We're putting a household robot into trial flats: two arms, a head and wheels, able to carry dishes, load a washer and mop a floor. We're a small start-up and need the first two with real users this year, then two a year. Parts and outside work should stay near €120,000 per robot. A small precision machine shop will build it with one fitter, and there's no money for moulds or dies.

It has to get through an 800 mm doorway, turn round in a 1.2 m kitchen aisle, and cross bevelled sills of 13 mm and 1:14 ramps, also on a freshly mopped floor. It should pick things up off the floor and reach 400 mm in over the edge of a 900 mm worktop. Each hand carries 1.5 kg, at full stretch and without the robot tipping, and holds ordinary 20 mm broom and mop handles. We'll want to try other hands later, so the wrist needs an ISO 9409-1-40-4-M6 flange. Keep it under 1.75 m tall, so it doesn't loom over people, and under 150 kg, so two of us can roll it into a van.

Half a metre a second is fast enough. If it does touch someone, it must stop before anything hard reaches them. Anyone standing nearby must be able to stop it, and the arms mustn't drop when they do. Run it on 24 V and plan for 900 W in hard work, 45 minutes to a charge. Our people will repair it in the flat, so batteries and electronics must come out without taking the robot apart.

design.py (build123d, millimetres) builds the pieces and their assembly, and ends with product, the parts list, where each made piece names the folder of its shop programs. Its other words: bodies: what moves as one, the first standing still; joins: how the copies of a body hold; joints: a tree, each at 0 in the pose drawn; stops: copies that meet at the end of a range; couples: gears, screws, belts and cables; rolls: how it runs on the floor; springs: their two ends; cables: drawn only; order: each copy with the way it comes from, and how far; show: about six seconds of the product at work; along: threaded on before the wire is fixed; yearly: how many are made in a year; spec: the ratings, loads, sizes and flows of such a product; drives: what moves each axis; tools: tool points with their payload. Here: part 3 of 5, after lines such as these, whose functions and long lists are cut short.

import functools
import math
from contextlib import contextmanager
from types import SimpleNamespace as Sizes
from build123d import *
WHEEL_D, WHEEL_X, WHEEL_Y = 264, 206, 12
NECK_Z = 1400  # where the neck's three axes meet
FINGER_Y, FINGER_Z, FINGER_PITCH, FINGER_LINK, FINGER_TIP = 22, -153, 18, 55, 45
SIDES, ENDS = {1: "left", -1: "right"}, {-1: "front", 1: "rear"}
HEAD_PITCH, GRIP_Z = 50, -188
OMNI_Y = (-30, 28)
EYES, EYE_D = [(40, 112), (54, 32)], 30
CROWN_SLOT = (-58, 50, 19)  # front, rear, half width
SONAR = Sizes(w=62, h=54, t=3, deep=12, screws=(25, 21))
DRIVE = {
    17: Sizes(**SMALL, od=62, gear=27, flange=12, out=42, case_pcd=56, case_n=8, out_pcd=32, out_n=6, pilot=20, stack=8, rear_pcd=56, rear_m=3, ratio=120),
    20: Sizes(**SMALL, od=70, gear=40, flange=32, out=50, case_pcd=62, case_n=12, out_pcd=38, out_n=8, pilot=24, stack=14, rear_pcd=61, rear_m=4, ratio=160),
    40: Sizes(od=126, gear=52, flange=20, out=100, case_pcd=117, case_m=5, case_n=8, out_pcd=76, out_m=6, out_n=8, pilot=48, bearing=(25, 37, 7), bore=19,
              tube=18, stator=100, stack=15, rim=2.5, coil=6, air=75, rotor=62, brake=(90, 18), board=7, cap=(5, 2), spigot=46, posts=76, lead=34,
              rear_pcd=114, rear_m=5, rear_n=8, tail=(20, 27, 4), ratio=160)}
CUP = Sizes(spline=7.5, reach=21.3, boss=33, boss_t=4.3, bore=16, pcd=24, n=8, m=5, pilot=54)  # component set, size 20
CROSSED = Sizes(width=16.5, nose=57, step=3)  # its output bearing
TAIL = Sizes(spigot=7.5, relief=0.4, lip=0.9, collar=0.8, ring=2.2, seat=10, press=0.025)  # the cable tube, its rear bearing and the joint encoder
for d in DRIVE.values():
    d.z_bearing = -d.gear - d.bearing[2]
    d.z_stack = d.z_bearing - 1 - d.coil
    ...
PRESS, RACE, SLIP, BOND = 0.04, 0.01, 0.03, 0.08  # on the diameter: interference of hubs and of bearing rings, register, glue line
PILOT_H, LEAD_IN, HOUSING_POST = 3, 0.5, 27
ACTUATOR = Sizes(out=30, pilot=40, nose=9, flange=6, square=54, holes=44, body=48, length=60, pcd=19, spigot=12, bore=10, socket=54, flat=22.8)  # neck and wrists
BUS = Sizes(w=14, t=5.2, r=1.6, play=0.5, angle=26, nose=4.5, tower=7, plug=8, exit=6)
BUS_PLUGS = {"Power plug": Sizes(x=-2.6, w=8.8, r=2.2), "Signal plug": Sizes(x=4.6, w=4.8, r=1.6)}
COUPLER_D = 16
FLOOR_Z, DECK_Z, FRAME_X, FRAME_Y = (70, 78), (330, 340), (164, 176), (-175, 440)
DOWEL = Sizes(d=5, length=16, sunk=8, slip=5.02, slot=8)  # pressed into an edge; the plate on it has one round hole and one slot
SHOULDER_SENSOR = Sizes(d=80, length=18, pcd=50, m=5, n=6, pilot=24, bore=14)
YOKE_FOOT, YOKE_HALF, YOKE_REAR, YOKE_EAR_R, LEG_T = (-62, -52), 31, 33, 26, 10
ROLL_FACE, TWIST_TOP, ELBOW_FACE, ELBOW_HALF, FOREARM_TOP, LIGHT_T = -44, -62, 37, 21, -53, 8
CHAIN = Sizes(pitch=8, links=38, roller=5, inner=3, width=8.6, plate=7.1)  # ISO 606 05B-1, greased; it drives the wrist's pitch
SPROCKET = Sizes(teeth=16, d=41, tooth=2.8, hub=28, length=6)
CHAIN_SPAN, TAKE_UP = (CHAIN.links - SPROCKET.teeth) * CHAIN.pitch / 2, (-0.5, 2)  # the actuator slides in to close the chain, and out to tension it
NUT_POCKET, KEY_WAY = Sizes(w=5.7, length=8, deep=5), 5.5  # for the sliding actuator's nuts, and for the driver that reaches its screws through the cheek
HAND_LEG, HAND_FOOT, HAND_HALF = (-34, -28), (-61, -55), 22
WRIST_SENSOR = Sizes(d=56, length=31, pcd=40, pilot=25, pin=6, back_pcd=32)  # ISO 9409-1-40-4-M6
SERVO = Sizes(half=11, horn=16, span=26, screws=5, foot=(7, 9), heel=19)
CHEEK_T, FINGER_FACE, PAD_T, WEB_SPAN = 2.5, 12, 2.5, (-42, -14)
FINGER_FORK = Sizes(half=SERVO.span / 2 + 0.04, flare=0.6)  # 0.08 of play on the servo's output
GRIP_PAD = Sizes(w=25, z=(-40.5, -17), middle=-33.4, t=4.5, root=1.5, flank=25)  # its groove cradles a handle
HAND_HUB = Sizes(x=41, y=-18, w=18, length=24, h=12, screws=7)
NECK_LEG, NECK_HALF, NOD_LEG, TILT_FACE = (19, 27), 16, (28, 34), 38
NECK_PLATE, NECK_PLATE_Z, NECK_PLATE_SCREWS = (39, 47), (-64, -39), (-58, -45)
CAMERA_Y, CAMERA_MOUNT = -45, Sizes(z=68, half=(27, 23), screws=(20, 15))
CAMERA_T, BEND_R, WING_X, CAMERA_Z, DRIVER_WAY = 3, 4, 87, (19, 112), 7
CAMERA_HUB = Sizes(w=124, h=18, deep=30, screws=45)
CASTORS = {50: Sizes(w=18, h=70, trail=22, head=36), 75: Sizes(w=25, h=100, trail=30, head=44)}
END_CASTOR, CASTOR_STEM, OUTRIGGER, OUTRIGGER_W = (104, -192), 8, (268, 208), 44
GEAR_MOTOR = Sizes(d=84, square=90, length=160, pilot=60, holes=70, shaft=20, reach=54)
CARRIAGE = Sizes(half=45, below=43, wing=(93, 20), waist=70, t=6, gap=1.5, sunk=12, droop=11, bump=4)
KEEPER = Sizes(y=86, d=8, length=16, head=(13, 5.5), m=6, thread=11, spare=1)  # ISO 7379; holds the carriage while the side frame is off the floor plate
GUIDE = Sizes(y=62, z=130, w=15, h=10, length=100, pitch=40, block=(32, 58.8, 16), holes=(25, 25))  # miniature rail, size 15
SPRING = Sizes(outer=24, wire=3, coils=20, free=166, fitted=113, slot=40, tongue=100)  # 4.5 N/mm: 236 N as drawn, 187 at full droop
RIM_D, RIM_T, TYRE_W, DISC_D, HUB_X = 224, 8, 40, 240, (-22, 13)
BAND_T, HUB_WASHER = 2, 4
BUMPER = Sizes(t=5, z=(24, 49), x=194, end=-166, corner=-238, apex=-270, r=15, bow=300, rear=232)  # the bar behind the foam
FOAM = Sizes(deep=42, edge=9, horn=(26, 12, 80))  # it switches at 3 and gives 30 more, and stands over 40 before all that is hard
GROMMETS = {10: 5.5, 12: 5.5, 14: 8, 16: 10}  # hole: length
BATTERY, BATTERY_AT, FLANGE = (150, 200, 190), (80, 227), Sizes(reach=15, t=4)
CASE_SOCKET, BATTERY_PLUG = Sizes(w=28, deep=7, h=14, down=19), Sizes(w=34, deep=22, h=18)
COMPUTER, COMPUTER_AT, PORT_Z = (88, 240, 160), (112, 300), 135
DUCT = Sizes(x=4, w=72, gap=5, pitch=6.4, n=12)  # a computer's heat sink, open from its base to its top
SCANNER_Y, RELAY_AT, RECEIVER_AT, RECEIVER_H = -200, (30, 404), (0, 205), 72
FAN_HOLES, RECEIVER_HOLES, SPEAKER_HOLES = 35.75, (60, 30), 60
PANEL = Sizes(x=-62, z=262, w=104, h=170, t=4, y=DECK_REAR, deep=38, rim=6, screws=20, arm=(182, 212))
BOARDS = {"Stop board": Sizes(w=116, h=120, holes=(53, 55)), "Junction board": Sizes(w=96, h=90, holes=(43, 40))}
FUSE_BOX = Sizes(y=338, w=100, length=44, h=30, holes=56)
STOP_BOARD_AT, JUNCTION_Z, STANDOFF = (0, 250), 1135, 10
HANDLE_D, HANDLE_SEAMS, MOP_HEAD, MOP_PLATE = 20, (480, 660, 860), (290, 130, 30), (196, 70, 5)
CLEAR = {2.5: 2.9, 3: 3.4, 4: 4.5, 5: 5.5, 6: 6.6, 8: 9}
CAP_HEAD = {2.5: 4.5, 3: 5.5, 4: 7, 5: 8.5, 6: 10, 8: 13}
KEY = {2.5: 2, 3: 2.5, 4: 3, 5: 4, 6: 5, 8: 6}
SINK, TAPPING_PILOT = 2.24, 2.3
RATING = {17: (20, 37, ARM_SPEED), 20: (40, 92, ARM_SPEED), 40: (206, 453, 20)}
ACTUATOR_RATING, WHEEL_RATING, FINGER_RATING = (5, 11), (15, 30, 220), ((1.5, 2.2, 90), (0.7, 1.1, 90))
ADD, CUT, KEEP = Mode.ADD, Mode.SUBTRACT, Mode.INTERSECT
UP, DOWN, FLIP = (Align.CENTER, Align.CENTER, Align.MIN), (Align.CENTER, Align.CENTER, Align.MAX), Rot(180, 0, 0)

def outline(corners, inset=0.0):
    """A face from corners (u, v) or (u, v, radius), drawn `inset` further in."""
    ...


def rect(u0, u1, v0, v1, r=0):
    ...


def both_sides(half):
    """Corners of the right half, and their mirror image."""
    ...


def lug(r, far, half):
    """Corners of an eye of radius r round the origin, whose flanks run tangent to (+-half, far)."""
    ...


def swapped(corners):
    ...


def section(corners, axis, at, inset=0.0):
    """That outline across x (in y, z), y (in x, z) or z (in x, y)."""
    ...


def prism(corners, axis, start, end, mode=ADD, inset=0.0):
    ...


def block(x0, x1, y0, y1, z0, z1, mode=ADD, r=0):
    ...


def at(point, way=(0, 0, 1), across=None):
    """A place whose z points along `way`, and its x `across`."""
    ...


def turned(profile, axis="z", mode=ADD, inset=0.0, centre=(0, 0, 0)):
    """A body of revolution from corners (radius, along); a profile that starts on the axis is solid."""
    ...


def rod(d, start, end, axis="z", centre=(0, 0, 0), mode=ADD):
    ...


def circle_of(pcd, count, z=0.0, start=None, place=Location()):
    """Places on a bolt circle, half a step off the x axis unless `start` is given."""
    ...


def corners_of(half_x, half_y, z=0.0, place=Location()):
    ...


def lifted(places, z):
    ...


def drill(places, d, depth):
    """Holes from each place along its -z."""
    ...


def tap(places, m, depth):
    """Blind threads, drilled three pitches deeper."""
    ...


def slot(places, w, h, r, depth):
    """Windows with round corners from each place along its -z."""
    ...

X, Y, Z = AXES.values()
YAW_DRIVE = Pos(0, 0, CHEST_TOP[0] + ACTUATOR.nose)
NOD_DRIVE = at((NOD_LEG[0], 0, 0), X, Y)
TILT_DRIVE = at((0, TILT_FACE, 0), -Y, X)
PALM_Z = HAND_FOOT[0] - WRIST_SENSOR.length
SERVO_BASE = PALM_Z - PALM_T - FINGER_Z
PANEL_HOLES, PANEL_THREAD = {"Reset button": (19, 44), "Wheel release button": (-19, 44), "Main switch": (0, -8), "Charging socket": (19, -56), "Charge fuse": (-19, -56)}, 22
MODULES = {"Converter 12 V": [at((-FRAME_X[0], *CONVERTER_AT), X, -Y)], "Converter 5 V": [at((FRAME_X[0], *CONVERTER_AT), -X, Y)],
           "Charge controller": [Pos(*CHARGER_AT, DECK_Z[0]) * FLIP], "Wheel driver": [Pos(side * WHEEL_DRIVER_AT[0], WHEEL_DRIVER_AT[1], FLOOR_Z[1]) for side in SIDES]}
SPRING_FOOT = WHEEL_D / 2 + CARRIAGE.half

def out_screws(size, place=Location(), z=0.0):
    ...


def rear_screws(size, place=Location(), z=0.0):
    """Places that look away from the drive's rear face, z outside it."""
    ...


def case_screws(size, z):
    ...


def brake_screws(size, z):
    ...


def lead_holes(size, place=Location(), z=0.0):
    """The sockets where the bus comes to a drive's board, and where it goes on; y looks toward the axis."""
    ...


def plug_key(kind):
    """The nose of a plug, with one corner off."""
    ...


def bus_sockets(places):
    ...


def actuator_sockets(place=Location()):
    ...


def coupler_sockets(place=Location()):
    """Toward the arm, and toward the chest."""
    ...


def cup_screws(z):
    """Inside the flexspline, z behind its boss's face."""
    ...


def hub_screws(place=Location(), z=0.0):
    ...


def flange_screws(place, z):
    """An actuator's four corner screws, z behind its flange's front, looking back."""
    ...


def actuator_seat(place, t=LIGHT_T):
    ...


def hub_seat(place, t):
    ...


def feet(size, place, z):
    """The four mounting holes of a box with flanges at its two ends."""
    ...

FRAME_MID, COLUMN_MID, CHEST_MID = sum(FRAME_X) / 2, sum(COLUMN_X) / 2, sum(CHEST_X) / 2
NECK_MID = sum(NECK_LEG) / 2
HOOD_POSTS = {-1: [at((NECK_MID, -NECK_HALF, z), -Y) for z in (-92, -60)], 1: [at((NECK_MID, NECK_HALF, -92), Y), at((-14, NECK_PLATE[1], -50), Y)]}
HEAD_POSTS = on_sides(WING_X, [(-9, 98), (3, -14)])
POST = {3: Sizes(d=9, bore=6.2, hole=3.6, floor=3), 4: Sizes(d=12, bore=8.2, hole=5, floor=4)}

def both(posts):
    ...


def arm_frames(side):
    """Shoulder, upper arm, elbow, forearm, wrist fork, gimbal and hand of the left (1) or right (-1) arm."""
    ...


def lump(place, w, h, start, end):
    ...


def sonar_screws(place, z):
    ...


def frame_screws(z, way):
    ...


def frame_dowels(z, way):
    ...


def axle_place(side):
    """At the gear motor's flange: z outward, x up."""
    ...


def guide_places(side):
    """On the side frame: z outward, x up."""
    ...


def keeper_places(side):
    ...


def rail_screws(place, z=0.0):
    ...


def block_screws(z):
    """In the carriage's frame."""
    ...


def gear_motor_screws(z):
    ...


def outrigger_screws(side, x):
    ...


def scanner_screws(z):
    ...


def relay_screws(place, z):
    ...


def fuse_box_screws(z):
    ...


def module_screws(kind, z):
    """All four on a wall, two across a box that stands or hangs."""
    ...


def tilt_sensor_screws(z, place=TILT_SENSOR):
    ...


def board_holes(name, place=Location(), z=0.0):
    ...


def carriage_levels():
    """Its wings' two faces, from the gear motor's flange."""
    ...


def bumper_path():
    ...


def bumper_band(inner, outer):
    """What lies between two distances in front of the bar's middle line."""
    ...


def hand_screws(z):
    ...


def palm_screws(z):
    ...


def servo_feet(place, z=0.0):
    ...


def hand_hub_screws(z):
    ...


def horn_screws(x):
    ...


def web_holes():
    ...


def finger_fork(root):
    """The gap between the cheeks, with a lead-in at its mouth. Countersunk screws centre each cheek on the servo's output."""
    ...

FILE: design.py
def make_fingertip():
    outer = FINGER_FORK.half + CHEEK_T
    with BuildPart() as tip:
        prism([(9.5, 9.5, 9.5), (-9.5, 9.5, 8), (-FINGER_FACE, -12), (-FINGER_FACE, -FINGER_TIP, 2), (5, -FINGER_TIP, 10), (9.5, -16, 20)], "x", -outer, outer)
        finger_fork(-15)
    return tip.part


def make_finger_pad():
    with BuildPart() as pad:
        block(-14, 14, -12.5, 12.5, 0, PAD_T, r=3)
    return pad.part


def make_grip_pad():
    """In the frame of its link."""
    p, (end, start), middle = GRIP_PAD, GRIP_PAD.z, GRIP_PAD.middle
    half, face = (p.t - p.root) / math.tan(math.radians(p.flank)), -FINGER_FACE - p.t
    with BuildPart() as pad:
        prism([(-FINGER_FACE, start), (-FINGER_FACE, end), (face, end), (face, middle - half), (-FINGER_FACE - p.root, middle, 3), (face, middle + half), (face, start)], "x", -p.w / 2, p.w / 2)
    return pad.part


def neck_plate_screws(y):
    return [at((NECK_MID, y, z), Y) for z in NECK_PLATE_SCREWS]


def make_neck_bracket():
    low, rear, (heel, top) = YAW_DRIVE.position.Z - NECK_Z, NECK_PLATE[0], NECK_PLATE_Z
    with BuildPart() as bracket:
        prism([(-NECK_HALF, low), (NECK_HALF, low), (NECK_HALF, heel - 4, 9), (rear, heel), (rear, top), (-NECK_HALF, top - 6, 6)], "x", *NECK_LEG)
        prism(swapped(lug(NECK_HALF, NECK_LEG[1], NECK_HALF)), "z", low, low + LIGHT_T)
        hub_seat(Pos(0, 0, low), LIGHT_T)
        tap(neck_plate_screws(rear), 4, 10)
        tap(HOOD_POSTS[-1] + HOOD_POSTS[1][:1], 3, 7)
    return bracket.part


def make_neck_plate():
    half = ACTUATOR.square / 2 + 2
    with BuildPart() as plate:
        prism(rect(-half, half, NECK_PLATE_Z[0], half - 2, 4), "y", *NECK_PLATE)
        actuator_seat(TILT_DRIVE)
        drill(neck_plate_screws(NECK_PLATE[1]), CLEAR[4], LIGHT_T)
        drill(HOOD_POSTS[1][1:], 3, LIGHT_T)
    return plate.part


def make_tilt_bracket():
    half, foot = ACTUATOR.square / 2, TILT_FACE - LIGHT_T
    with BuildPart() as bracket:
        prism([(-half, -half, 5), (TILT_FACE, -half), (TILT_FACE, half), (-half, half, 5)], "x", *NECK_LEG)
        prism(swapped(both_sides([(half, NECK_LEG[1]), (half, NECK_LEG[0] - 2), (NECK_HALF, -NECK_HALF, 14)])), "y", foot, TILT_FACE)
        actuator_seat(NOD_DRIVE)
        hub_seat(TILT_DRIVE, LIGHT_T)
    return bracket.part


def camera_plate_screws(y):
    return corners_of(*CAMERA_MOUNT.screws, place=at((0, y, CAMERA_MOUNT.z), -Y, X))


def make_nod_bracket():
    (x, half), rear = CAMERA_MOUNT.half, CAMERA_Y + LEG_T
    low, top = CAMERA_MOUNT.z - half, CAMERA_MOUNT.z + half
    with BuildPart() as bracket:
        prism([(CAMERA_Y, top), (CAMERA_Y, low), (-14, -22, 16), (26, -8, 16), (rear + 8, top)], "x", *NOD_LEG)
        prism([(NOD_LEG[1], low), (NOD_LEG[1], top), (-x, top, 5), (-x, low, 5)], "y", CAMERA_Y, rear)
        hub_seat(NOD_DRIVE, NOD_LEG[1] - NOD_LEG[0])
        drill(camera_plate_screws(CAMERA_Y), 4, LEG_T)
    return bracket.part


def camera_places():
    return [at((side * x, CAMERA_Y - CAMERA_T, z), -Y, X) for x, z in EYES for side in SIDES]


def camera_screws(z):
    return [p * Pos(0, v, z) * FLIP for p in camera_places() for v in (-9, 9)]


def camera_hub_screws(y):
    return [at((side * CAMERA_HUB.screws, y, CAMERA_MOUNT.z), Y) for side in SIDES]


def omni_screws(z):
    return [at((x, CAMERA_Y - CAMERA_T - z, 100), -Y) for x in (-8, 8)]

def camera_outlines():
    """The web (x, z) and a wing (y, z), each up to the bend."""
    low, top = CAMERA_Z
    web, wing = WING_X - CAMERA_T - BEND_R, CAMERA_Y + BEND_R
    return (both_sides([(web, top), (60, top), (56, top + 16, 4), (24, top + 16, 4), (20, top)][::-1] + [(web, low), (38, low, 4), (38, 46, 12)]),
            [(wing, low), (wing + 14, low), (-10, -24, 8), (18, -24, 8), (0, top, 8), (wing, top)])


def make_camera_plate():
    web, wing = camera_outlines()
    t, face, r = CAMERA_T, CAMERA_Y - CAMERA_T, CAMERA_T + BEND_R
    with BuildPart() as plate:
        prism(both_sides([(WING_X, face, r), (WING_X, face + r), (WING_X - t, face + r), (WING_X - t, face + t, BEND_R)]), "z", *CAMERA_Z)
        block(r - WING_X, WING_X - r, face - 1, face + t + 1, -50, 200, CUT)
        prism(web, "y", face, face + t)
        for side in SIDES:
            prism(wing, "x", side * (WING_X - t), side * WING_X)
        drill(camera_plate_screws(face), CLEAR[4], t)
        drill(camera_screws(-t) + camera_hub_screws(CAMERA_Y), CLEAR[3], t)
        drill(omni_screws(0) + both(HEAD_POSTS), 3, t)
        drill(hub_screws(NOD_DRIVE, WING_X - NOD_LEG[0]), DRIVER_WAY, t)  # a driver reaches the head's four screws here
    return plate.part


def make_board(name):
    size = BOARDS[name]
    with BuildPart() as board:
        block(-size.w / 2, size.w / 2, -size.h / 2, size.h / 2, 0, 1.6)
        drill(board_holes(name, z=1.6), 3.2, 1.6)
    return board.part


# ================================================================ bought parts, to their outer sizes
def ring(outer, inner, z0, z1, mode=ADD):
    turned(rect(inner / 2, outer / 2, z0, z1), mode=mode)


def make_screw(name):
    standard, size = name.split()
    m, length = map(float, size.lstrip("M").split("x"))
    shank = [(0, -length), (m / 2 - 0.12 * m, -length), (m / 2, 0.12 * m - length)]
    if standard == "ISO4762":
        head, top, key = [(m / 2, 0), (CAP_HEAD[m] / 2, 0), (CAP_HEAD[m] / 2, 0.9 * m), (CAP_HEAD[m] / 2 - 0.1 * m, m)], m, KEY[m]
    elif standard == "ISO10642":
        head, top, key = [(m / 2, (1 - SINK) * m / 2), (SINK * m / 2, 0)], 0, 0.64 * m
    else:
        shank, head, top, key = [(0, -length), (0.3, -length), (m / 2, 0.8 * m - length)], [(m / 2, 0), (2.75, 0), (2.75, 1.4), (1.8, 2.4)], 2.4, 2
    with BuildPart() as screw:
        turned(shank + head + [(0, top)])
        with BuildSketch(Plane.XY.offset(top)):
            RegularPolygon(key / 2, 6, major_radius=False)
        extrude(amount=-0.4 * m, mode=CUT)
    return screw.part


def make_bearing_ring(sizes, outer):
    bore, outside, width = sizes
    with BuildPart() as race:
        if outer:
            ring(outside, bore + 0.32 * (outside - bore) + 0.4, 0, width)
        else:
            ring(bore + 0.32 * (outside - bore), bore, 0, width)
    return race.part


def make_reducer_case(size):
    d = DRIVE[size]
    boss, back = d.case_pcd / 2 - CAP_HEAD[d.case_m] / 2 - 0.7, -d.gear
    with BuildPart() as case:
        turned([(d.out / 2 + 0.4, -1), (boss - 1, -1), (boss, -2), (boss, back + d.flange), (d.od / 2, back + d.flange), (d.od / 2, back),
                (d.out / 2 + 2, back), (d.out / 2 + 2, back + 2.5), (d.out / 2 + 0.4, back + 2.5)])
        drill(case_screws(size, back + d.flange), CLEAR[d.case_m], d.flange)
    return case.part


def output_face(d):
    """Corners of an output flange, from the cable tube's seat round its pilot to its rim."""
    bore, pilot = d.tube / 2, (d.pilot - SLIP) / 2
    return [(bore + LEAD_IN, -TAIL.seat - 1), (bore, -TAIL.seat), (bore, PILOT_H), (pilot - LEAD_IN, PILOT_H), (pilot, PILOT_H - LEAD_IN), (pilot, 0), (d.out / 2, 0)]


def make_reducer_output(size):
    """Output flange and flexspline cup."""
    d = DRIVE[size]
    floor = 11 - d.gear
    with BuildPart() as output:
        turned(output_face(d) + [(d.out / 2, 3 - d.gear), (d.out / 2 - 1, 3 - d.gear), (d.out / 2 - 1, floor), (d.tube / 2 + LEAD_IN, floor)])
        drill(out_screws(size), d.out_m, 3 * d.out_m)
    return output.part


def make_output_bearing_outer():
    d, pilot, back = DRIVE[20], (CUP.pilot - SLIP) / 2, -CROSSED.width
    with BuildPart() as race:
        turned([(d.out / 2 + 0.4, -1), (CROSSED.nose / 2 - 1, -1), (CROSSED.nose / 2 - 1, -CROSSED.step), (d.od / 2, -CROSSED.step), (d.od / 2, back), (pilot, back), (pilot, back - 2),
                (d.out / 2 + 1, back - 2), (d.out / 2 + 1, -TAIL.seat), (d.out / 2 + 0.4, -TAIL.seat)])
        drill(case_screws(20, 0), CLEAR[d.case_m], CROSSED.width)
        drill(case_screws(20, 0), CAP_HEAD[d.case_m] + 0.3, d.gear - d.flange)
    return race.part


def make_output_bearing_inner():
    """Its front is the joint's output flange; the flexspline is bolted to its back."""
    d, face, spigot = DRIVE[20], cup_screws(0)[0].position.Z, (CUP.bore - SLIP) / 2
    with BuildPart() as race:
        turned(output_face(d) + [(d.out / 2, face + 0.7), (CUP.boss / 2, face + 0.7), (CUP.boss / 2, face), (spigot, face), (spigot, face - 2), (d.tube / 2 + LEAD_IN, face - 2)])
        drill(out_screws(20), d.out_m, 0.7 - face)
        drill(cup_screws(0), CUP.m, 9)
    return race.part


def make_flexspline():
    d, face = DRIVE[20], cup_screws(0)[0].position.Z
    r, boss = d.out / 2, CUP.boss / 2
    with BuildPart() as cup:
        turned([(CUP.bore / 2, face), (boss, face), (boss, face - 0.5), (r, face - 0.5, 2), (r, 3 - d.gear), (r - 1, 3 - d.gear), (r - 1, face - 1.3, 1), (boss, face - 1.3),
                (boss, face - CUP.boss_t), (CUP.bore / 2, face - CUP.boss_t)])
        drill(cup_screws(CUP.boss_t), CLEAR[CUP.m], CUP.boss_t)
    return cup.part


def make_circular_spline():
    d, pilot = DRIVE[20], (CUP.pilot - SLIP) / 2
    teeth, front, back = d.out / 2 + 0.1, CUP.spline - d.gear, -d.gear
    with BuildPart() as spline:
        turned([(teeth, front + 2), (pilot, front + 2), (pilot, front), (d.od / 2, front), (d.od / 2, back), (d.out / 2 + 2, back), (d.out / 2 + 2, back + 2.5), (teeth, back + 2.5)])
        drill(case_screws(20, front), CLEAR[d.case_m], CUP.spline)
    return spline.part


def make_wave_generator(size):
    d = DRIVE[size]
    with BuildPart() as plug:
        ring(d.out - 2.6, d.bearing[0] - 1, 3 - d.gear, 10 - d.gear)
        ring(0.74 * d.out, d.bearing[0] + 5, 8 - d.gear, 11 - d.gear, CUT)
    return plug.part


def make_stator(size):
    d = DRIVE[size]
    with BuildPart() as stator:
        ring(d.stator, d.air, 0, -d.stack)
        for z in (0, -d.stack - d.coil):  # end windings
            ring(d.stator - 2 * d.rim, d.air + 2.6, z, z + d.coil)
    return stator.part


def make_rotor(size):
    d = DRIVE[size]
    with BuildPart() as rotor:
        ring(d.air - 1.2, d.rotor, 2, -d.stack - 2)
    return rotor.part


def make_brake_body(size):
    """Its front face on z = 0. The rim centres it in the housing, and three bosses clock the driver."""
    d = DRIVE[size]
    od, length = d.brake
    with BuildPart() as body:
        ring(d.stator, od - 2, 3 - length, -length)
        add(lump(Rot(0, 0, 150) * Pos(d.stator / 2, 0, 0), 20, 0.3 * d.stator, -length, 0), mode=CUT)  # the motor's leads pass here
        ring(od, d.hub + 5, 0, -length)
        ring(od - 5, d.hub, -1.6, -4.4, CUT)
        with Locations(*brake_screws(size, -length)):
            Cylinder(2.2, 1, align=UP)
        drill(brake_screws(size, -length - 1), 3, 8)
    return body.part


def make_brake_disc(size):
    """The disc floats on the hub's splines; the hub's far end is the encoder ring's shoulder."""
    d = DRIVE[size]
    with BuildPart() as disc:
        ring(d.hub + 4, d.hub - PRESS, -1, -d.brake[1] - 0.5)
        ring(d.brake[0] - 6, d.hub + 1, -1.8, -4.2)
    return disc.part


def make_encoder_ring(size):
    d = DRIVE[size]
    with BuildPart() as magnet:
        ring(d.hub + 10, d.hub + BOND, -0.5, -2.5)
    return magnet.part


def make_servo_driver(size):
    """A ring board with the motor encoder's reader, on three spacers. Its two sockets reach through the cap, which clocks it, and into the bracket."""
    d = DRIVE[size]
    with BuildPart() as driver:
        ring(d.stator - 3, d.hub + 3, -3, -4.2)
        with Locations(*brake_screws(size, 0)):
            Cylinder(2.75, d.board, align=UP)
        with Locations(*circle_of(d.posts - 2, 3, -4.2, 30)[:2] + circle_of(d.posts - 2, 3, -4.2, 0)[::2]):
            Box(6, 7, 1.8, align=DOWN)
        drill(brake_screws(size, -d.board), 3.2, d.board)
        drill([p * FLIP for p in brake_screws(size, 0)], 4.5, 1.2)
        sockets = lead_holes(size, Pos(0, 0, -d.z_board), BUS.tower)
        for place in sockets:
            extrude(place * outline(rect(-BUS.w / 2, BUS.w / 2, -BUS.t / 2, BUS.t / 2, BUS.r)), amount=d.length + d.z_board + BUS.tower - 4, dir=Z)
        bus_sockets(sockets)
    return driver.part


def make_bus_plug(kind):
    """In its socket's frame. The lead leaves its end straight, or is laid over to either side."""
    p = BUS_PLUGS[kind]
    with BuildPart() as plug:
        block(p.x - p.w / 2, p.x + p.w / 2, -BUS.t / 2, BUS.t / 2, 0, BUS.plug, r=p.r)
        prism(plug_key(kind), "z", -BUS.nose, 0, inset=-PRESS / 2)
    return plug.part


def make_bus_coupler():
    """Two sockets back to back; its collar on z = 0."""
    r = (COUPLER_D + PRESS) / 2
    with BuildPart() as coupler:
        turned([(0, -LEG_T), (r - LEAD_IN, -LEG_T), (r, LEAD_IN - LEG_T), (r, 0), (r + 1, 0), (r + 1, 1), (r - 0.4, 1), (r - 0.4, 0), (0, 0)])
        bus_sockets(coupler_sockets())
    return coupler.part


def make_joint_encoder_reader(size):
    """It sits on the step in the cap's spigot."""
    d = DRIVE[size]
    with BuildPart() as reader:
        ring(d.spigot - 4 - BOND, d.tail[0] + 5, 0, TAIL.ring)
    return reader.part


def make_joint_encoder_ring(size):
    """It stops on the cable tube's collar, next to the bearing."""
    d = DRIVE[size]
    with BuildPart() as magnet:
        ring(d.tail[0] + 4, d.tail[0], 0, TAIL.ring)
    return magnet.part


def make_grommet(hole):
    """Its collar on z = 0; the sleeve is squeezed 3% in its hole."""
    with BuildPart() as sleeve:
        rod(hole + 1.2, 0, 1.2)
        rod(1.03 * hole, -GROMMETS[hole], 0)
        rod(hole - 1.6, -GROMMETS[hole], 1.2, mode=CUT)
    return sleeve.part


def make_actuator_case():
    a = ACTUATOR
    with BuildPart() as case:
        rod(a.pilot - SLIP, -5, -a.nose)
        chamfer(case.edges().sort_by(Axis.Z)[-1], LEAD_IN)
        block(-a.square / 2, a.square / 2, -a.square / 2, a.square / 2, -a.nose, -a.nose - a.flange, r=5)
        rod(a.body, -a.nose, -a.length)
        chamfer(case.edges().sort_by(Axis.Z)[0], 2)
        rod(a.out + 0.6, 0, -20, mode=CUT)
        rod(a.bore + 1, 0, -a.length, mode=CUT)
        drill(flange_screws(Location(), a.flange), CLEAR[3], a.flange)
        slot(lifted(actuator_sockets().values(), 2), BUS.w + 0.6, BUS.t + 0.6, BUS.r, 2)
        bus_sockets(actuator_sockets().values())
    return case.part


def make_actuator_output():
    a = ACTUATOR
    with BuildPart() as output:
        turned([(a.bore / 2, 2), (a.spigot / 2 - 0.4, 2), ((a.spigot - SLIP) / 2, 1.6), ((a.spigot - SLIP) / 2, 0), (a.out / 2, 0), (a.out / 2, -19.7), (a.bore / 2, -19.7)])
        drill(hub_screws(), 3, 9)
    return output.part


def make_sprocket():
    """Its hub on z = 0."""
    s = SPROCKET
    with BuildPart() as sprocket:
        rod(s.hub, 0, s.length)
        rod(s.d - CHAIN.roller, s.length - s.tooth, s.length)
        hub_seat(Location(), s.length)
    return sprocket.part


def make_nut():
    with BuildPart() as nut:
        with BuildSketch():
            RegularPolygon(2.75, 6, major_radius=False)
            Circle(1.5, mode=CUT)
        extrude(amount=2.4)
    return nut.part


def make_hand_hub():
    """In the hand's frame."""
    h = HAND_HUB
    with BuildPart() as hub:
        block(h.x - h.w / 2, h.x + h.w / 2, h.y - h.length / 2, h.y + h.length / 2, PALM_Z, PALM_Z + h.h, r=2)
        drill(hand_hub_screws(h.h), CLEAR[3], h.h)
        drill(hand_hub_screws(h.h), 6, h.h - 6)
    return hub.part


def make_chain():
    """In the driving sprocket's frame."""
    c, middle = CHAIN, SPROCKET.length - SPROCKET.tooth / 2
    sides = [(middle + side * c.inner / 2, side * (c.width - c.inner) / 2, c.plate) for side in SIDES]
    with BuildPart() as chain:
        for z, width, height in [(middle - c.inner / 2, c.inner, c.roller), *sides]:
            with BuildSketch(Plane.XY.offset(z)):
                with Locations((0, -CHAIN_SPAN / 2)):
                    SlotCenterToCenter(CHAIN_SPAN, SPROCKET.d + height, rotation=90)
                    SlotCenterToCenter(CHAIN_SPAN, SPROCKET.d - height, rotation=90, mode=CUT)
            extrude(amount=width)
    return chain.part


def make_shoulder_sensor():
    """In the frame of the pitch drive, whose screws lie sunk in it."""
    s = SHOULDER_SENSOR
    with BuildPart() as sensor:
        rod(s.d, 0, s.length)
        ring(s.d + 1, s.d - 3, 10, 11, CUT)
        rod(s.pilot - SLIP, 0, s.length + 3)
        chamfer(sensor.edges().sort_by(Axis.Z)[-1], LEAD_IN)
        rod(s.bore, 0, s.length + 3, mode=CUT)
        rod(DRIVE[20].pilot, 0, PILOT_H + 0.5, mode=CUT)
        drill(out_screws(20, z=s.length), CLEAR[4], s.length)
        drill(out_screws(20, z=s.length), 7.4, s.length - 8)
        drill(circle_of(s.pcd, s.n, s.length, 0), s.m, 11)
    return sensor.part


def make_wrist_sensor():
    s = WRIST_SENSOR
    with BuildPart() as sensor:
        rod(s.d, HAND_FOOT[0], PALM_Z)
        ring(s.d + 1, s.d - 3, PALM_Z + 12, PALM_Z + 13, CUT)
        rod(16 - SLIP, HAND_FOOT[0], HAND_FOOT[0] + 2)
        chamfer(sensor.edges().sort_by(Axis.Z)[-1], LEAD_IN)
        rod(s.pilot, PALM_Z, PALM_Z + 4, mode=CUT)
        drill([Pos(s.pcd / 2, 0, PALM_Z) * FLIP], s.pin, 8)
        drill(palm_screws(PALM_Z), 6, 11)
        drill(hand_screws(HAND_FOOT[0]), 4, 9)
    return sensor.part


def make_inner_servo():
    """About its output axis, x."""
    with BuildPart() as case:
        prism(lug(10, SERVO_BASE, 10), "x", -SERVO.half, SERVO.half)
        block(-SERVO.half, SERVO.half, 0, SERVO.heel, SERVO_BASE - 12, SERVO_BASE)
        rod(SERVO.horn + 0.4, -20, 20, "x", mode=CUT)
        drill(servo_feet(Location()), 3, 10)
    return case.part


def outer_servo_threads():
    return [Pos(0, 0, FINGER_LINK) * p for p in lifted(web_holes(), -CHEEK_T)]


def make_outer_servo():
    with BuildPart() as case:
        prism(lug(FINGER_FACE - CHEEK_T, FINGER_LINK - 13, FINGER_FACE - CHEEK_T), "x", -SERVO.half, SERVO.half)
        rod(SERVO.horn + 0.4, -20, 20, "x", mode=CUT)
        drill(outer_servo_threads(), 2.5, 5)
    return case.part


def make_servo_output():
    with BuildPart() as hub:
        rod(SERVO.horn, -SERVO.span / 2, SERVO.span / 2, "x")
        chamfer(hub.edges().filter_by(GeomType.CIRCLE), LEAD_IN)
        drill(both(horn_screws(SERVO.span / 2)), 2.5, 5)
    return hub.part


def make_camera():
    """Its back on z = 0, looking along z."""
    with BuildPart() as camera:
        block(-15, 15, -15, 15, 0, 36, r=3)
        turned([(0, 36), (12, 36), (12, 44), (16.5, 48), (16.5, 71), (13, 71), (12, 67), (0, 69)])
        drill([Pos(0, v, 0) * FLIP for v in (-9, 9)], 3, 7)
    return camera.part


def make_camera_hub():
    """In the head's frame, between the two pairs of cameras."""
    h, face = CAMERA_HUB, CAMERA_Y - CAMERA_T
    with BuildPart() as hub:
        prism(rect(-h.w / 2, h.w / 2, CAMERA_MOUNT.z - h.h / 2, CAMERA_MOUNT.z + h.h / 2, 2), "y", face - h.deep, face)
        drill(camera_hub_screws(face), 3, 7)
    return hub.part


def make_omni_camera():
    front, rear, slot = CROWN_SLOT
    face = CAMERA_Y - CAMERA_T
    with BuildPart() as camera:
        block(-slot + 1, slot - 1, front + 1, rear - 1, 114, 139, r=slot - 2)
        block(-13, 13, face - 4, face, 94, 116)
        for y, d, top in zip(OMNI_Y, (32, 30), (162, 156)):
            rod(d, 130, top, centre=(0, y, 0))
        drill(omni_screws(4), CLEAR[3], 4)
    return camera.part


def make_omni_mirror():
    with BuildPart() as mirror_cap:
        turned([(0, 0), (12.5, 0), (12.5, 7, 3), (0, 7)])
    return mirror_cap.part


def make_gear_motor():
    """Its flange on z = 0, the shaft toward +z."""
    g = GEAR_MOTOR
    with BuildPart() as motor:
        block(-g.square / 2, g.square / 2, -g.square / 2, g.square / 2, -52, 0, r=8)
        turned([(0, 6), (g.pilot / 2 - 1, 6), (g.pilot / 2, 5), (g.pilot / 2, -50), (g.d / 2, -50), (g.d / 2, -122), (36, -122), (36, -g.length, 4), (0, -g.length)])
        rod(g.shaft + 6.6, 7, -30, mode=CUT)
        drill(gear_motor_screws(0), 6, 15)
    return motor.part


def make_gear_motor_shaft():
    g, shoulder = GEAR_MOTOR, WHEEL_X + HUB_X[0] - FRAME_X[0]
    with BuildPart() as shaft:
        rod(g.shaft + 6, -29.7, shoulder)
        rod(g.shaft - SLIP, 0, g.reach)
        chamfer(shaft.edges().sort_by(Axis.Z)[-1], LEAD_IN)
        block(0, g.shaft / 2 + 2.5, -2.99, 2.99, shoulder + 3, g.reach - 3)  # its key, 6 x 6
        drill([Pos(0, 0, g.reach)], 8, 18)
    return shaft.part


def make_washer():
    with BuildPart() as washer:
        ring(30, 8.4, 0, HUB_WASHER)
    return washer.part


def make_dowel_pin(d, length):
    with BuildPart() as pin:
        rod(d, 0, length)
        chamfer(pin.edges().filter_by(GeomType.CIRCLE), d / 10)
    return pin.part


def make_shoulder_screw():
    k, (head, height) = KEEPER, KEEPER.head
    with BuildPart() as screw:
        turned([(0, -k.thread), (k.m / 2 - 0.7, -k.thread), (k.m / 2, 0.7 - k.thread), (k.m / 2, 0), (k.d / 2, 0), (k.d / 2, k.length), (head / 2, k.length), (head / 2, k.length + height), (0, k.length + height)])
        with BuildSketch(Plane.XY.offset(k.length + height)):
            RegularPolygon(2, 6, major_radius=False)
        extrude(amount=-3.3, mode=CUT)
    return screw.part


def make_guide_rail():
    """Its underside on z = 0, along x."""
    g = GUIDE
    with BuildPart() as rail:
        block(-g.length / 2, g.length / 2, -g.w / 2, g.w / 2, 0, g.h)
        for side in SIDES:
            rod(3, -g.length / 2, g.length / 2, "x", (0, side * g.w / 2, 7), CUT)
        drill(rail_screws(Location()), 4, g.h)
    return rail.part


def make_guide_block():
    g, (w, length, h) = GUIDE, GUIDE.block
    with BuildPart() as runner:
        block(-length / 2, length / 2, -w / 2, w / 2, 4, h)
        block(-length, length, -g.w / 2 - 0.03, g.w / 2 + 0.03, 0, g.h + 0.05, CUT)
        for side in SIDES:  # its rows of balls
            rod(2.9, -length / 2, length / 2, "x", (0, side * g.w / 2, 7))
        drill(corners_of(g.holes[0] / 2, g.holes[1] / 2, h), 3, 5)
    return runner.part


def make_tyre_band():
    with BuildPart() as band:
        ring(RIM_D + 2 * BAND_T, RIM_D, -TYRE_W / 2, TYRE_W / 2)
    return band.part


def make_tyre():
    r = RIM_D / 2 + BAND_T
    with BuildPart() as tyre:
        turned([(r, -TYRE_W / 2), (WHEEL_D / 2, -TYRE_W / 2, 6), (WHEEL_D / 2, TYRE_W / 2, 6), (r, TYRE_W / 2)])
    return tyre.part


def make_castor_head(d, stem):
    c = CASTORS[d]
    with BuildPart() as head:
        turned([(0, stem), (4.4, stem), (5, stem - 0.6), (5, 0), (c.head / 2, 0, 2), (c.head / 2, -5), (6, -5), (6, -8.4), (8.5, -8.4), (8.5, -10), (0, -10)])
    return head.part


def make_castor_fork(d):
    c = CASTORS[d]
    axle, gap = d / 2 - c.h, c.w / 2 + 2
    with BuildPart() as fork:
        rod(c.head, -5.2, -8.2)
        for side in SIDES:
            prism([(-0.3 * c.head, -5.2), (0.3 * c.head, -5.2), (c.trail + 12, axle - 8, 7), (c.trail - 6, axle - 8, 7), (-0.3 * c.head, -16)], "y", side * gap, side * (gap + 2.5))
        rod(7, -gap - 4, gap + 4, "y", (c.trail, 0, axle))
        rod(12.2, 0, -9, mode=CUT)
    return fork.part


def make_castor_wheel(d):
    """About its axle."""
    w = CASTORS[d].w / 2
    with BuildPart() as wheel:
        turned([(3.6, -w - 1.8), (8, -w - 1.8), (8, -w / 2), (0.36 * d, -w / 2), (0.36 * d, -w), (d / 2, -w, 4), (d / 2, w, 4), (0.36 * d, w), (0.36 * d, w / 2), (8, w / 2), (8, w + 1.8), (3.6, w + 1.8)], "y")
    return wheel.part


def make_bumper_strip():
    """Foam round a chain of contacts that open wherever it is pressed; its lead leaves one end."""
    front, (w, t, top) = BUMPER.t / 2 + FOAM.deep, FOAM.horn
    with BuildPart() as strip:
        bumper_band(BUMPER.t / 2, front)
        rim = section([(x, BUMPER.end + 100) if y == BUMPER.end else (x, y, *r) for x, y, *r in bumper_path()], "z", sum(BUMPER.z) / 2, -front).outer_wire()
        fillet([e for e in strip.edges().filter_by(Plane.XY) if all(rim.distance_to(e @ k) < (BUMPER.z[1] - BUMPER.z[0]) / 2 + 0.01 for k in (0, 1))], FOAM.edge)
        for side in SIDES:  # upright ends that guard the cover's corners
            add(Pos(side * (BUMPER.x + 10), BUMPER.corner - 18, 0) * Rot(0, 0, side * 35)
                * extrude(section([(-w / 2, BUMPER.z[1] - 6), (w / 2, BUMPER.z[1] - 6), (w / 3, top, 5), (-w / 3, top, 5)], "y", -t / 2), amount=t, dir=Y, mode=Mode.PRIVATE))
    return strip.part


def make_case(size, hole, fins=0, ports=False):
    """A box on z = 0 with a mounting flange at each end. Its socket is at one end; a computer has a row of ports along one side, and a finned duct."""
    w, length, h = size
    with BuildPart() as case:
        block(-w / 2, w / 2, -length / 2, length / 2, 0, h, r=5)
        block(-w / 2, w / 2, -length / 2 - FLANGE.reach, length / 2 + FLANGE.reach, 0, FLANGE.t, r=5)
        for k in range(fins):
            x = (k + 1) * w / (fins + 1) - w / 2
            block(x - 2, x + 2, -length / 2, length / 2, h - 8, h, CUT)
        if ports:
            slot([computer_port(Location(), k) for k in range(-4, 5)], 16, 10, 1, 6)
            slot([Pos(DUCT.x, (k - (DUCT.n - 1) / 2) * DUCT.pitch, h) for k in range(DUCT.n)], DUCT.w, DUCT.gap, 0, h)
        else:
            s = CASE_SOCKET
            block(-s.w / 2, s.w / 2, -length / 2 - s.deep, 0, h - s.down - s.h / 2, h - s.down + s.h / 2)
        drill(feet(size, Location(), FLANGE.t), CLEAR[hole], FLANGE.t)
    return case.part


def make_battery_plug():
    """In the battery's frame; its leads leave upward."""
    p, s, face, z = BATTERY_PLUG, CASE_SOCKET, -BATTERY[1] / 2, BATTERY[2] - CASE_SOCKET.down
    with BuildPart() as plug:
        prism(rect(-p.w / 2, p.w / 2, z - p.h / 2, z + p.h / 2, 2), "y", face - p.deep, face)
        prism(rect(-s.w / 2, s.w / 2, z - s.h / 2, z + s.h / 2), "y", face - s.deep - 0.2, face, CUT, PRESS / 2)
    return plug.part


def computer_port(place, k):
    return place * at((-COMPUTER[0] / 2, 24 * k, PORT_Z), -X, Y)


def make_scanner():
    with BuildPart() as scanner:
        block(-30, 30, -28, 28, 0, 24, r=6)
        turned([(0, 24), (27, 24), (24, 52), (26, 52), (26, 62, 4), (0, 62)])
        drill([Pos(0, -SCANNER_Y, 0) * p for p in scanner_screws(0)], 4, 10)
    return scanner.part


def make_contactor():
    with BuildPart() as contactor:
        block(-41, 41, -12, 12, 0, 4, r=6)
        turned([(0, 0), (24, 0), (24, 54, 4), (0, 54)])
        for x in (-12, 12):
            rod(8, 54, 66, centre=(x, 0, 0))
        drill(relay_screws(Location(), FLANGE.t), CLEAR[4], FLANGE.t)
    return contactor.part


def make_tilt_sensor():
    with BuildPart() as sensor:
        block(-6, 6, -29, 29, 0, FLANGE.t, r=5)
        block(-18, 18, -18, 18, 0, 18, r=3)
        drill(tilt_sensor_screws(FLANGE.t, Location()), CLEAR[4], FLANGE.t)
    return sensor.part


def make_fuse_box():
    f = FUSE_BOX
    with BuildPart() as box:
        block(-f.holes - 6, f.holes + 6, -10, 10, 0, 4, r=4)
        block(-f.w / 2, f.w / 2, -f.length / 2, f.length / 2, 0, f.h, r=4)
        with Locations(*[(11 * k - 44, 0, f.h) for k in range(9)]):  # its blade fuses
            Box(4, 11, 6, align=UP)
        drill([Pos(0, -f.y, 0) * p for p in fuse_box_screws(4)], CLEAR[4], 4)
    return box.part


def make_sonar():
    """Its back on z = 0."""
    with BuildPart() as sonar:
        block(-SONAR.w / 2, SONAR.w / 2, -SONAR.h / 2, SONAR.h / 2, 0, SONAR.t, r=2)
        for x in (-11, 11):
            turned([(0, SONAR.t), (9, SONAR.t), (9, 13), (7.5, 13), (7.5, 11), (0, 11)], centre=(x, 0, 0))
        drill(sonar_screws(Location(), SONAR.t), CLEAR[3], SONAR.t)
    return sonar.part


def make_panel_unit(name):
    """Through a panel, whose face is z = 0."""
    knob = {"Stop button": [(14, 8), (9, 8), (9, 16), (20, 18, 2), (20, 28, 6), (0, 30)], "Charging socket": [(14, 8), (9, 8), (9, 2), (0, 2)],
            "Push button": [(14, 6), (11, 6), (11, 4), (0, 4)], "Fuse holder": [(14, 3), (10, 3), (10, 12, 2), (0, 12)]}[name]
    with BuildPart() as unit:
        turned([(0, -PANEL.deep), (10, -PANEL.deep), (10, -12), (PANEL_THREAD / 2, -12), (PANEL_THREAD / 2, 0), (14, 0), *knob])
    return unit.part


def make_main_switch():
    """Its body lies behind the panel, its nut outside."""
    with BuildPart() as switch:
        block(-24, 24, -24, 24, -PANEL.deep, -PANEL.t, r=5)
        rod(PANEL_THREAD, -PANEL.t, 8)
        block(-10, 10, -3, 3, 8, 24, r=2)
    return switch.part


def make_panel_nut():
    with BuildPart() as nut:
        with BuildSketch():
            RegularPolygon(13.5, 6, major_radius=False)
            Circle(PANEL_THREAD / 2, mode=CUT)
        extrude(amount=-5)
    return nut.part


def make_fan():
    with BuildPart() as fan:
        block(-40, 40, -40, 40, 0, 25, r=4)
        ring(76, 34, 3, 25, CUT)
        for place in circle_of(52, 7, 14):
            add(lump(place * Rot(35, 0, 0), 24, 1.2, -10, 10))
        for place in circle_of(55, 4, 0):
            add(lump(place, 19, 28, 0, 3), mode=CUT)
        for d in range(34, 74, 10):  # its finger guard
            ring(d + 3, d, 23.5, 25)
        for angle in (45, 135):
            add(lump(Rot(0, 0, angle), 78, 2, 23.5, 25))
        drill(corners_of(FAN_HOLES, FAN_HOLES, 25), CLEAR[3], 25)
        drill(corners_of(FAN_HOLES, FAN_HOLES, 25), 7, 22)
    return fan.part


def make_speaker():
    with BuildPart() as speaker:
        block(-35, 35, -12, 12, 0, 2, r=5)
        turned([(0, 6), (6, 6), (21, 0), (24, 0), (24, 3), (14, 12), (14, 22), (0, 22)])
        drill(circle_of(SPEAKER_HOLES, 2, 2, 0), CLEAR[3], 2)
    return speaker.part


def make_receiver():
    with BuildPart() as receiver:
        block(-75, 75, -48, 48, 0, RECEIVER_H, r=8)
        for x in (-58, 58):  # two guard ribs
            block(x - 5, x + 5, -52, 52, 0, 80, r=3)
        drill([p * FLIP for p in corners_of(*RECEIVER_HOLES)], 4, 10)
        drill([Pos(0, 0, RECEIVER_H)], PANEL_THREAD, PANEL.deep + 10)  # takes the stop button
        drill([Pos(0, 0, RECEIVER_H)], 5, RECEIVER_H)
    return receiver.part


def make_standoff():
    with BuildPart() as standoff:
        with BuildSketch():
            RegularPolygon(2.75, 6, major_radius=False)
        extrude(amount=STANDOFF)
        rod(3, -4, 0)
        drill([Pos(0, 0, STANDOFF)], 3, 7)
    return standoff.part


def mop_frames():
    """The handle, along z from its lower end, and the head, flat on the floor."""
    grip = arm_frames(-1)[-1] * Pos(0, 0, GRIP_Z)
    way = grip.x_axis.direction * math.copysign(1, grip.x_axis.direction.Z)
    foot = grip.position - way * ((grip.position.Z - MOP_HEAD[2] - 10) / way.Z)
    return at(foot, way, way.cross(Y)), Pos(foot.X, foot.Y, 0) * Rot(0, 0, -14)


def make_mop_handle():
    with BuildPart() as handle:
        rod(HANDLE_D, 22, 990)
        for z in HANDLE_SEAMS:  # where its lengths are pushed together
            ring(HANDLE_D + 2, HANDLE_D - 2, z, z + 2, CUT)
    return handle.part


def make_mop_grip():
    with BuildPart() as grip:
        turned([(0, 990), (11, 990), (11, 1070), (HANDLE_D / 2, 1072), (HANDLE_D / 2, 1170), (6, 1196, 4), (0, 1196)])
    return grip.part


def make_mop_trigger():
    with BuildPart() as trigger:
        prism([(-15, 290, 4), (15, 290, 4), (15, 450, 4), (-30, 440, 10), (-42, 380, 20), (-34, 320, 10)], "x", -16, 16)
        rod(HANDLE_D, 280, 460, mode=CUT)
    return trigger.part


def make_mop_joint():
    with BuildPart() as joint:
        Sphere(14)
        rod(HANDLE_D + 4, 0, 130)
        rod(HANDLE_D, 22, 130, mode=CUT)
    return joint.part


def make_mop_head():
    w, length, h = MOP_HEAD
    with BuildPart() as head:
        loft([section(rect(-w / 2, w / 2, -length / 2, length / 2, 18), "z", z, inset) for z, inset in ((1, 0), (h, 8))])
        fillet(head.edges().group_by(Axis.Z)[-1], 8)
        slot([Pos(0, 0, h)], *MOP_PLATE[:2], 4, MOP_PLATE[2])
    return head.part


def make_mop_plate():
    """Let into the head's top; it has the joint's socket and four grippers for a cloth."""
    (w, length, t), h = MOP_PLATE, MOP_HEAD[2]
    with BuildPart() as plate:
        block(-w / 2, w / 2, -length / 2, length / 2, h - t, h, r=4)
        drill(corners_of(w / 2 - 24, length / 2 - 16, h), 20, t / 2)
        with Locations((0, 0, h + 10)):
            Sphere(14, mode=CUT)
    return plate.part


# ================================================================ assembly: every copy with its place, its body and its step
PLACES, BODIES, ORDER = {}, {"base": []}, []
JOINS, JOINTS, COUPLES, DRIVES, WHEELS, TOOLS, MOTORS, SPRINGS, STOPS = [], [], [], [], [], [], [], [], []
HERE = Location()
SCREWS = {"Screw": "ISO4762", "Countersunk screw": "ISO10642", "Tapping screw": "TAPPING"}
BEARINGS = {(17, 26, 5): "6803", (25, 37, 7): "6805", (15, 21, 4): "6702", (20, 27, 4): "6704"}


def xyz(vector):
    return [round(c, 5) + 0.0 for c in vector]


def axes(place):
    return [axis.direction for axis in (place.x_axis, place.y_axis, place.z_axis)]


def copy(kind, place, body):
    PLACES.setdefault(kind, []).append(place)
    BODIES.setdefault(body, []).append(f"{kind}-{len(PLACES[kind])}")
    return BODIES[body][-1]


class Bench:
    """A group that is built aside. A way is the vector from a piece's place to where it comes from, or a list of such moves."""

    def __init__(self, name, steps=None):
        self.name, self.steps = name, [] if steps is None else steps

    def step(self, copies, way=None, **words):
        if isinstance(way, list):
            words["path"] = [xyz(move) for move in way]
        elif way is not None:
            words.update({"from": xyz(way.normalized()), "travel": round(way.length)})
        self.steps.append({"put": list(copies), **words})
        return copies

    def put(self, kind, place, body, way=None, join=None, **words):
        name = self.step([copy(kind, place, body)], way, **words)[0]
        if join:
            JOINS.append([name, *join])
        return name

    def unit(self, parts, way=None):
        """The parts of one bought unit: (kind, place, body) for each."""
        return self.step([copy(*part) for part in parts], way)

    def screws(self, kind, places, body, reach=6):
        ways = {}
        for place in places:
            ways.setdefault(tuple(round(c, 2) for c in axes(place)[2]), []).append(place)
        for alike in ways.values():
            self.step([copy(kind, place, body) for place in alike], axes(alike[0])[2] * (float(kind.split("x")[-1]) + reach))

    def take(self, bench, way=None):
        ORDER.append({"group": bench.name, "steps": bench.steps})
        self.step([f"@{bench.name}"], way)

    def bearing(self, sizes, place, fixed, turning, way, housing=None):
        outer, inner = self.unit([(f"Bearing {BEARINGS[sizes]} outer ring", place, fixed), (f"Bearing {BEARINGS[sizes]} inner ring", place, turning)], way)
        if housing:
            JOINS.append([outer, housing, "press"])
        return outer, inner

    def cover(self, kind, place, body, posts, way, m=3, screw=None):
        self.put(kind, place, body, way)
        self.screws(screw or {3: "Screw M3x8", 4: "Screw M4x12"}[m], lifted(within(place, posts), POST[m].floor), body)


def within(frame, places):
    return [frame * place for place in places]


def hinge(name, on, moves, place, axis, span=None, drawn=0, **words):
    """`span` counts from the joint's own zero, `drawn` is where it stands."""
    if span:
        words["range"] = [span[0] - drawn, span[1] - drawn]
    JOINTS.append({"name": name, "type": "hinge", "on": on, "moves": moves, "at": xyz(place.position), "axis": xyz(axis), **words})


def driven(joint, by, rated, peak, speed, **words):
    DRIVES.append({"joint": joint, "by": list(by), "rated": rated, "peak": peak, "speed": speed, **words})


def grommet(bench, hole, place, body, wall):
    bench.put(f"Grommet {hole}", place, body, axes(place)[2] * (GROMMETS[hole] + 2), (wall, "press"))


def dowels(bench, places, body, plate):
    for place in places:
        bench.put("Dowel 5x16", place * Pos(0, 0, -DOWEL.sunk), body, axes(place)[2] * DOWEL.length, (plate, "press"))


def plug_in(bench, place, body, socket, kinds=BUS_PLUGS, aside=0):
    """A lead's plugs, once it has been threaded. In a fork each is first brought over its socket from `aside`."""
    across, _, out = axes(place)
    for kind in kinds:
        way = out * (BUS.nose + 1)
        bench.put(kind, place, body, [way, across * math.copysign(aside, BUS_PLUGS[kind].x)] if aside else way, (socket, "press"))

def mount_drive(bench, drive, way, t, screw, onward=BUS_PLUGS):
    """Bolts a joint module to a wall t thick, and plugs in its bus."""
    bench.take(drive, way)
    bench.screws(screw, rear_screws(drive.size, drive.place, t), drive.body)
    for place, kinds in zip(lead_holes(drive.size, drive.place, BUS.tower), (BUS_PLUGS, onward)):
        plug_in(bench, place, drive.body, drive.driver, kinds)


def cup_gear(bench, name, case_at, out_at, fixed, moving, rotor):
    """Size 20: the flexspline is bolted to the output bearing, and the stack then slides over the wave generator."""
    gear, back = Bench(f"{name} gear"), -axes(case_at)[2]
    _, flange = gear.unit([("Output bearing outer ring", case_at, fixed), ("Output bearing inner ring", out_at, moving)])
    flexspline = gear.put("Flexspline 20", out_at, moving, back * 10)
    gear.screws("Screw M5x12", within(out_at, cup_screws(CUP.boss_t)), moving, 24)
    gear.put("Gear housing 20", case_at, fixed, back * 30)
    gear.put("Circular spline 20", case_at, fixed, back * 15)
    wave = bench.put("Wave generator 20", case_at, rotor, back * -12)
    bench.take(gear, back * -20)
    return flange, flexspline, wave


def joint_drive(name, size, case_at, out_at, fixed, moving, axis, case_on_parent=True):
    """One joint module, with its rotor's hinge, gearing and rating."""
    d, rotor, front = DRIVE[size], f"{name} rotor", axes(case_at)[2]
    bench, back = Bench(f"{name} drive"), front * -d.length
    level = lambda z: case_at * Pos(0, 0, z)
    housing = bench.put(f"Motor housing {size}", case_at, fixed)
    bearing = BEARINGS[d.bearing]
    _, front_ring = bench.bearing(d.bearing, level(d.z_bearing), fixed, rotor, back, housing)
    stator = bench.put(f"Stator {size}", level(d.z_stack), fixed, back, (housing, "glue"))
    shaft = bench.put(f"Rotor shaft {size}", case_at, rotor, back, (front_ring, "press"))
    magnets = bench.put(f"Rotor {size}", level(d.z_stack), rotor, back, (shaft, "glue"))
    kind = "waist" if size == 40 else "arm"
    _, disc = bench.unit([(f"Brake, {kind}", level(d.z_brake), fixed), (f"Brake disc, {kind}", level(d.z_brake), rotor)], back)
    bench.put(f"Encoder ring, {kind}", level(d.z_board), rotor, back, (shaft, "glue"))
    bench.driver, bench.size, bench.place, bench.body = bench.put(f"Servo driver, {kind}", level(d.z_board), fixed, back), size, case_at, fixed
    outer, inner = bench.bearing(d.bearing, level(d.z_cap - d.bearing[2]), fixed, rotor, back)
    cap = bench.put(f"Motor cap {size}", case_at, fixed, back, (outer, "press"))
    bench.screws("Countersunk screw M3x20" if size == 40 else "Countersunk screw M3x16", within(case_at, brake_screws(size, -d.length)), fixed)
    if size == 20:
        flange, output, wave = cup_gear(bench, name, case_at, out_at, fixed, moving, rotor)
    else:
        _, output, wave = bench.unit([(f"Reducer case {size}", case_at, fixed), (f"Reducer output {size}", out_at, moving), (f"Wave generator {size}", case_at, rotor)], front * 20)
        flange = output
    bench.screws({17: "Screw M3x20", 20: "Screw M3x40", 40: "Screw M5x30"}[size], within(case_at, case_screws(size, d.flange - d.gear)), fixed, 12)
    core = Bench(f"{name} cable tube")  # it stands on its rear end, and a sleeve presses on the inner ring alone
    tube = core.put(f"Cable tube {size}", out_at, moving, join=(flange, "press"))
    _, tail = core.bearing(d.tail, level(d.z_tail), fixed, moving, front * 1.2 * d.length, cap)
    bench.take(core, back * 1.2)  # a stepped punch bears on collar and outer ring, a stepped anvil on output and case: no force passes through the balls
    bench.put(f"Joint encoder ring, {kind}", out_at * Pos(0, 0, d.z_end), moving, front * -10, (tube, "glue"))
    bench.put(f"Joint encoder reader, {kind}", level(d.z_end), fixed, front * -10, (cap, "glue"))
    JOINS.extend([[inner, shaft, "press"], [disc, shaft, "press"], [wave, shaft, "press"], [tail, tube, "press"]])
    hinge(rotor, fixed, rotor, case_at, axis)
    MOTORS.append((size, case_at, fixed))
    COUPLES.append({"follows": rotor, "drive": name, "ratio": -d.ratio if case_on_parent else d.ratio, "between": [wave, output], "unit": True})
    driven(name, (stator, magnets), *RATING[size], brake=True)
    return bench


def actuator(bench, joint, case_at, out_at, fixed, moving, way, speed, heads=ACTUATOR.flange, sockets=SIDES):
    """A small bought actuator, its plugs and its four screws, whose heads lie behind its flange or in front; with no heads given it slides, and has nuts in pockets."""
    case, output = bench.unit([("Actuator case", case_at, fixed), ("Actuator output", out_at, moving)], way)
    driven(joint, (case, output), *ACTUATOR_RATING, speed, brake=True)
    if heads is None:
        bench.step([copy("Nut M3", p * FLIP * Rot(0, 0, 90), fixed) for p in flange_screws(case_at, NUT_POCKET.deep - LIGHT_T)], axes(case_at)[2] * 10)
        bench.screws("Screw M3x12", flange_screws(case_at, ACTUATOR.flange), fixed)
    else:
        places = flange_screws(case_at, heads)
        bench.screws("Screw M3x12", places if heads else [p * FLIP for p in places], fixed)
    for side in sockets:
        plug_in(bench, actuator_sockets(case_at)[side], fixed, case, aside=ACTUATOR.square if heads is None else 0)


def castor(bench, name, d, place, way):
    c = CASTORS[d]
    axle = place * Pos(c.trail, 0, d / 2 - c.h)
    *_, wheel = bench.unit([(f"Castor head {d}", place, "base"), (f"Castor fork {d}", place, f"{name} fork"), (f"Castor wheel {d}", axle, f"{name} wheel")], way)
    hinge(f"{name} swivel", "base", f"{name} fork", place, Z)
    hinge(f"{name} wheel", f"{name} fork", f"{name} wheel", axle, X)
    WHEELS.append([f"{name} wheel", wheel])


def board(bench, name, place, body):
    up = axes(place)[2]
    bench.step([copy("Standoff", p, body) for p in board_holes(name, place, -STANDOFF)], up * 10)
    bench.put(name, place, body, up * 20)
    bench.screws("Screw M3x6", board_holes(name, place, 1.6), body)


def sonars(bench, places):
    for place in places:
        bench.put("Ultrasonic sensor", place * Pos(0, 0, -SONAR.deep), "base", axes(place)[2] * 30)
        bench.screws("Tapping screw 2.9x9.5", sonar_screws(place, SONAR.t - SONAR.deep), "base")


def lay_side_frame(shop, side, floor):
    """The frame with its sprung gear motor and its outrigger, dowelled and screwed to the floor plate."""
    name, out, flange = SIDES[side], X * side, axle_place(side)
    bench, unit, wheel = Bench(f"{name} side frame"), Bench(f"{name} carriage"), f"{name} wheel"
    frame = bench.put("Side frame", Pos((side - 1) * FRAME_MID, 0, 0), "base")
    dowels(bench, frame_dowels(FLOOR_Z[1], -Z)[side] + (frame_dowels(DECK_Z[0], Z)[side] if side > 0 else []), "base", frame)  # the left one locates the deck
    for place in guide_places(side):
        bench.unit([("Guide rail", place, "base"), ("Guide block", place * Pos(WHEEL_D / 2 - GUIDE.z, 0, 0), unit.name)], out * 20)
        bench.screws("Screw M4x20", rail_screws(place, FRAME_X[1] - FRAME_X[0]), "base")
    kind = "Converter 5 V" if side > 0 else "Converter 12 V"
    bench.put(kind, MODULES[kind][0], "base", out * -40)
    bench.screws("Screw M4x12", module_screws(kind, FLANGE.t), "base")
    seat = Vector(side * FRAME_MID, WHEEL_Y, SPRING_FOOT)
    spring = bench.put("Wheel spring", Pos(seat), "base", Z * -220)
    carriage = unit.put("Wheel carriage", flange, unit.name)
    motor, shaft = unit.unit([("Wheel gear motor", flange, unit.name), ("Wheel motor shaft", flange, wheel)], out * -70)
    unit.screws("Screw M6x25", within(flange, gear_motor_screws(CARRIAGE.sunk)), unit.name, 24)
    bench.take(unit, Z * -110)  # a clamp draws it up against the spring, until both keepers are in
    bench.screws("Countersunk screw M3x10", within(flange, block_screws(carriage_levels()[1])), unit.name)
    bench.step([copy("Carriage keeper", place, "base") for place in keeper_places(side)], out * (KEEPER.thread + KEEPER.length))
    foot = Pos(side * OUTRIGGER[0], OUTRIGGER[1], 0)
    bench.put("Outrigger", foot * Rot(0, 0, 90 - 90 * side), "base", out * 20)
    bench.screws("Screw M6x25", outrigger_screws(side, FRAME_X[0]), "base")
    castor(bench, f"{name} rear castor", 75, foot * Pos(0, 0, CASTORS[75].h) * Rot(0, 0, -90), Z * -25)
    shop.take(bench, Z * 280)
    shop.screws("Screw M6x20", [p for p in frame_screws(FLOOR_Z[0], -Z) if p.position.X * side > 0], "base")
    travel = f"{name} wheel travel"
    JOINTS.append({"name": travel, "type": "slide", "on": "base", "moves": unit.name, "at": xyz(seat), "axis": xyz(Z), "range": [-CARRIAGE.droop, CARRIAGE.bump]})  # it droops when a sill lifts the base
    STOPS.extend([{"joint": travel, "at": -CARRIAGE.droop, "between": [carriage, floor]}, {"joint": travel, "at": CARRIAGE.bump, "between": [carriage, frame]}])
    SPRINGS.append({"copy": spring, "from": [unit.name, xyz(seat)], "to": ["base", xyz(seat + Z * SPRING.fitted)]})
    hinge(wheel, unit.name, wheel, flange, X)
    driven(wheel, (motor, shaft), *WHEEL_RATING, brake=True)


def lay_wheel(shop, side):
    wheel, out = Bench(f"{SIDES[side]} wheel"), X * side
    hub = axle_place(side) * Pos(0, 0, WHEEL_X - FRAME_X[0])
    rim = wheel.put("Wheel rim", hub, wheel.name)
    band, tyre = wheel.unit([("Tyre band", hub, wheel.name), ("Tyre", hub, wheel.name)], out * 50)
    JOINS.append([band, rim, "glue"])
    WHEELS.insert(0, [wheel.name, tyre])
    shop.take(wheel, out * 50)
    shop.put("Hub washer", hub * Pos(0, 0, HUB_X[1]), wheel.name, out * 20)
    shop.screws("Screw M8x20", [hub * Pos(0, 0, HUB_X[1] + HUB_WASHER)], wheel.name)
    shop.put("Wheel disc", hub, wheel.name, out * 30, (rim, "snap"))
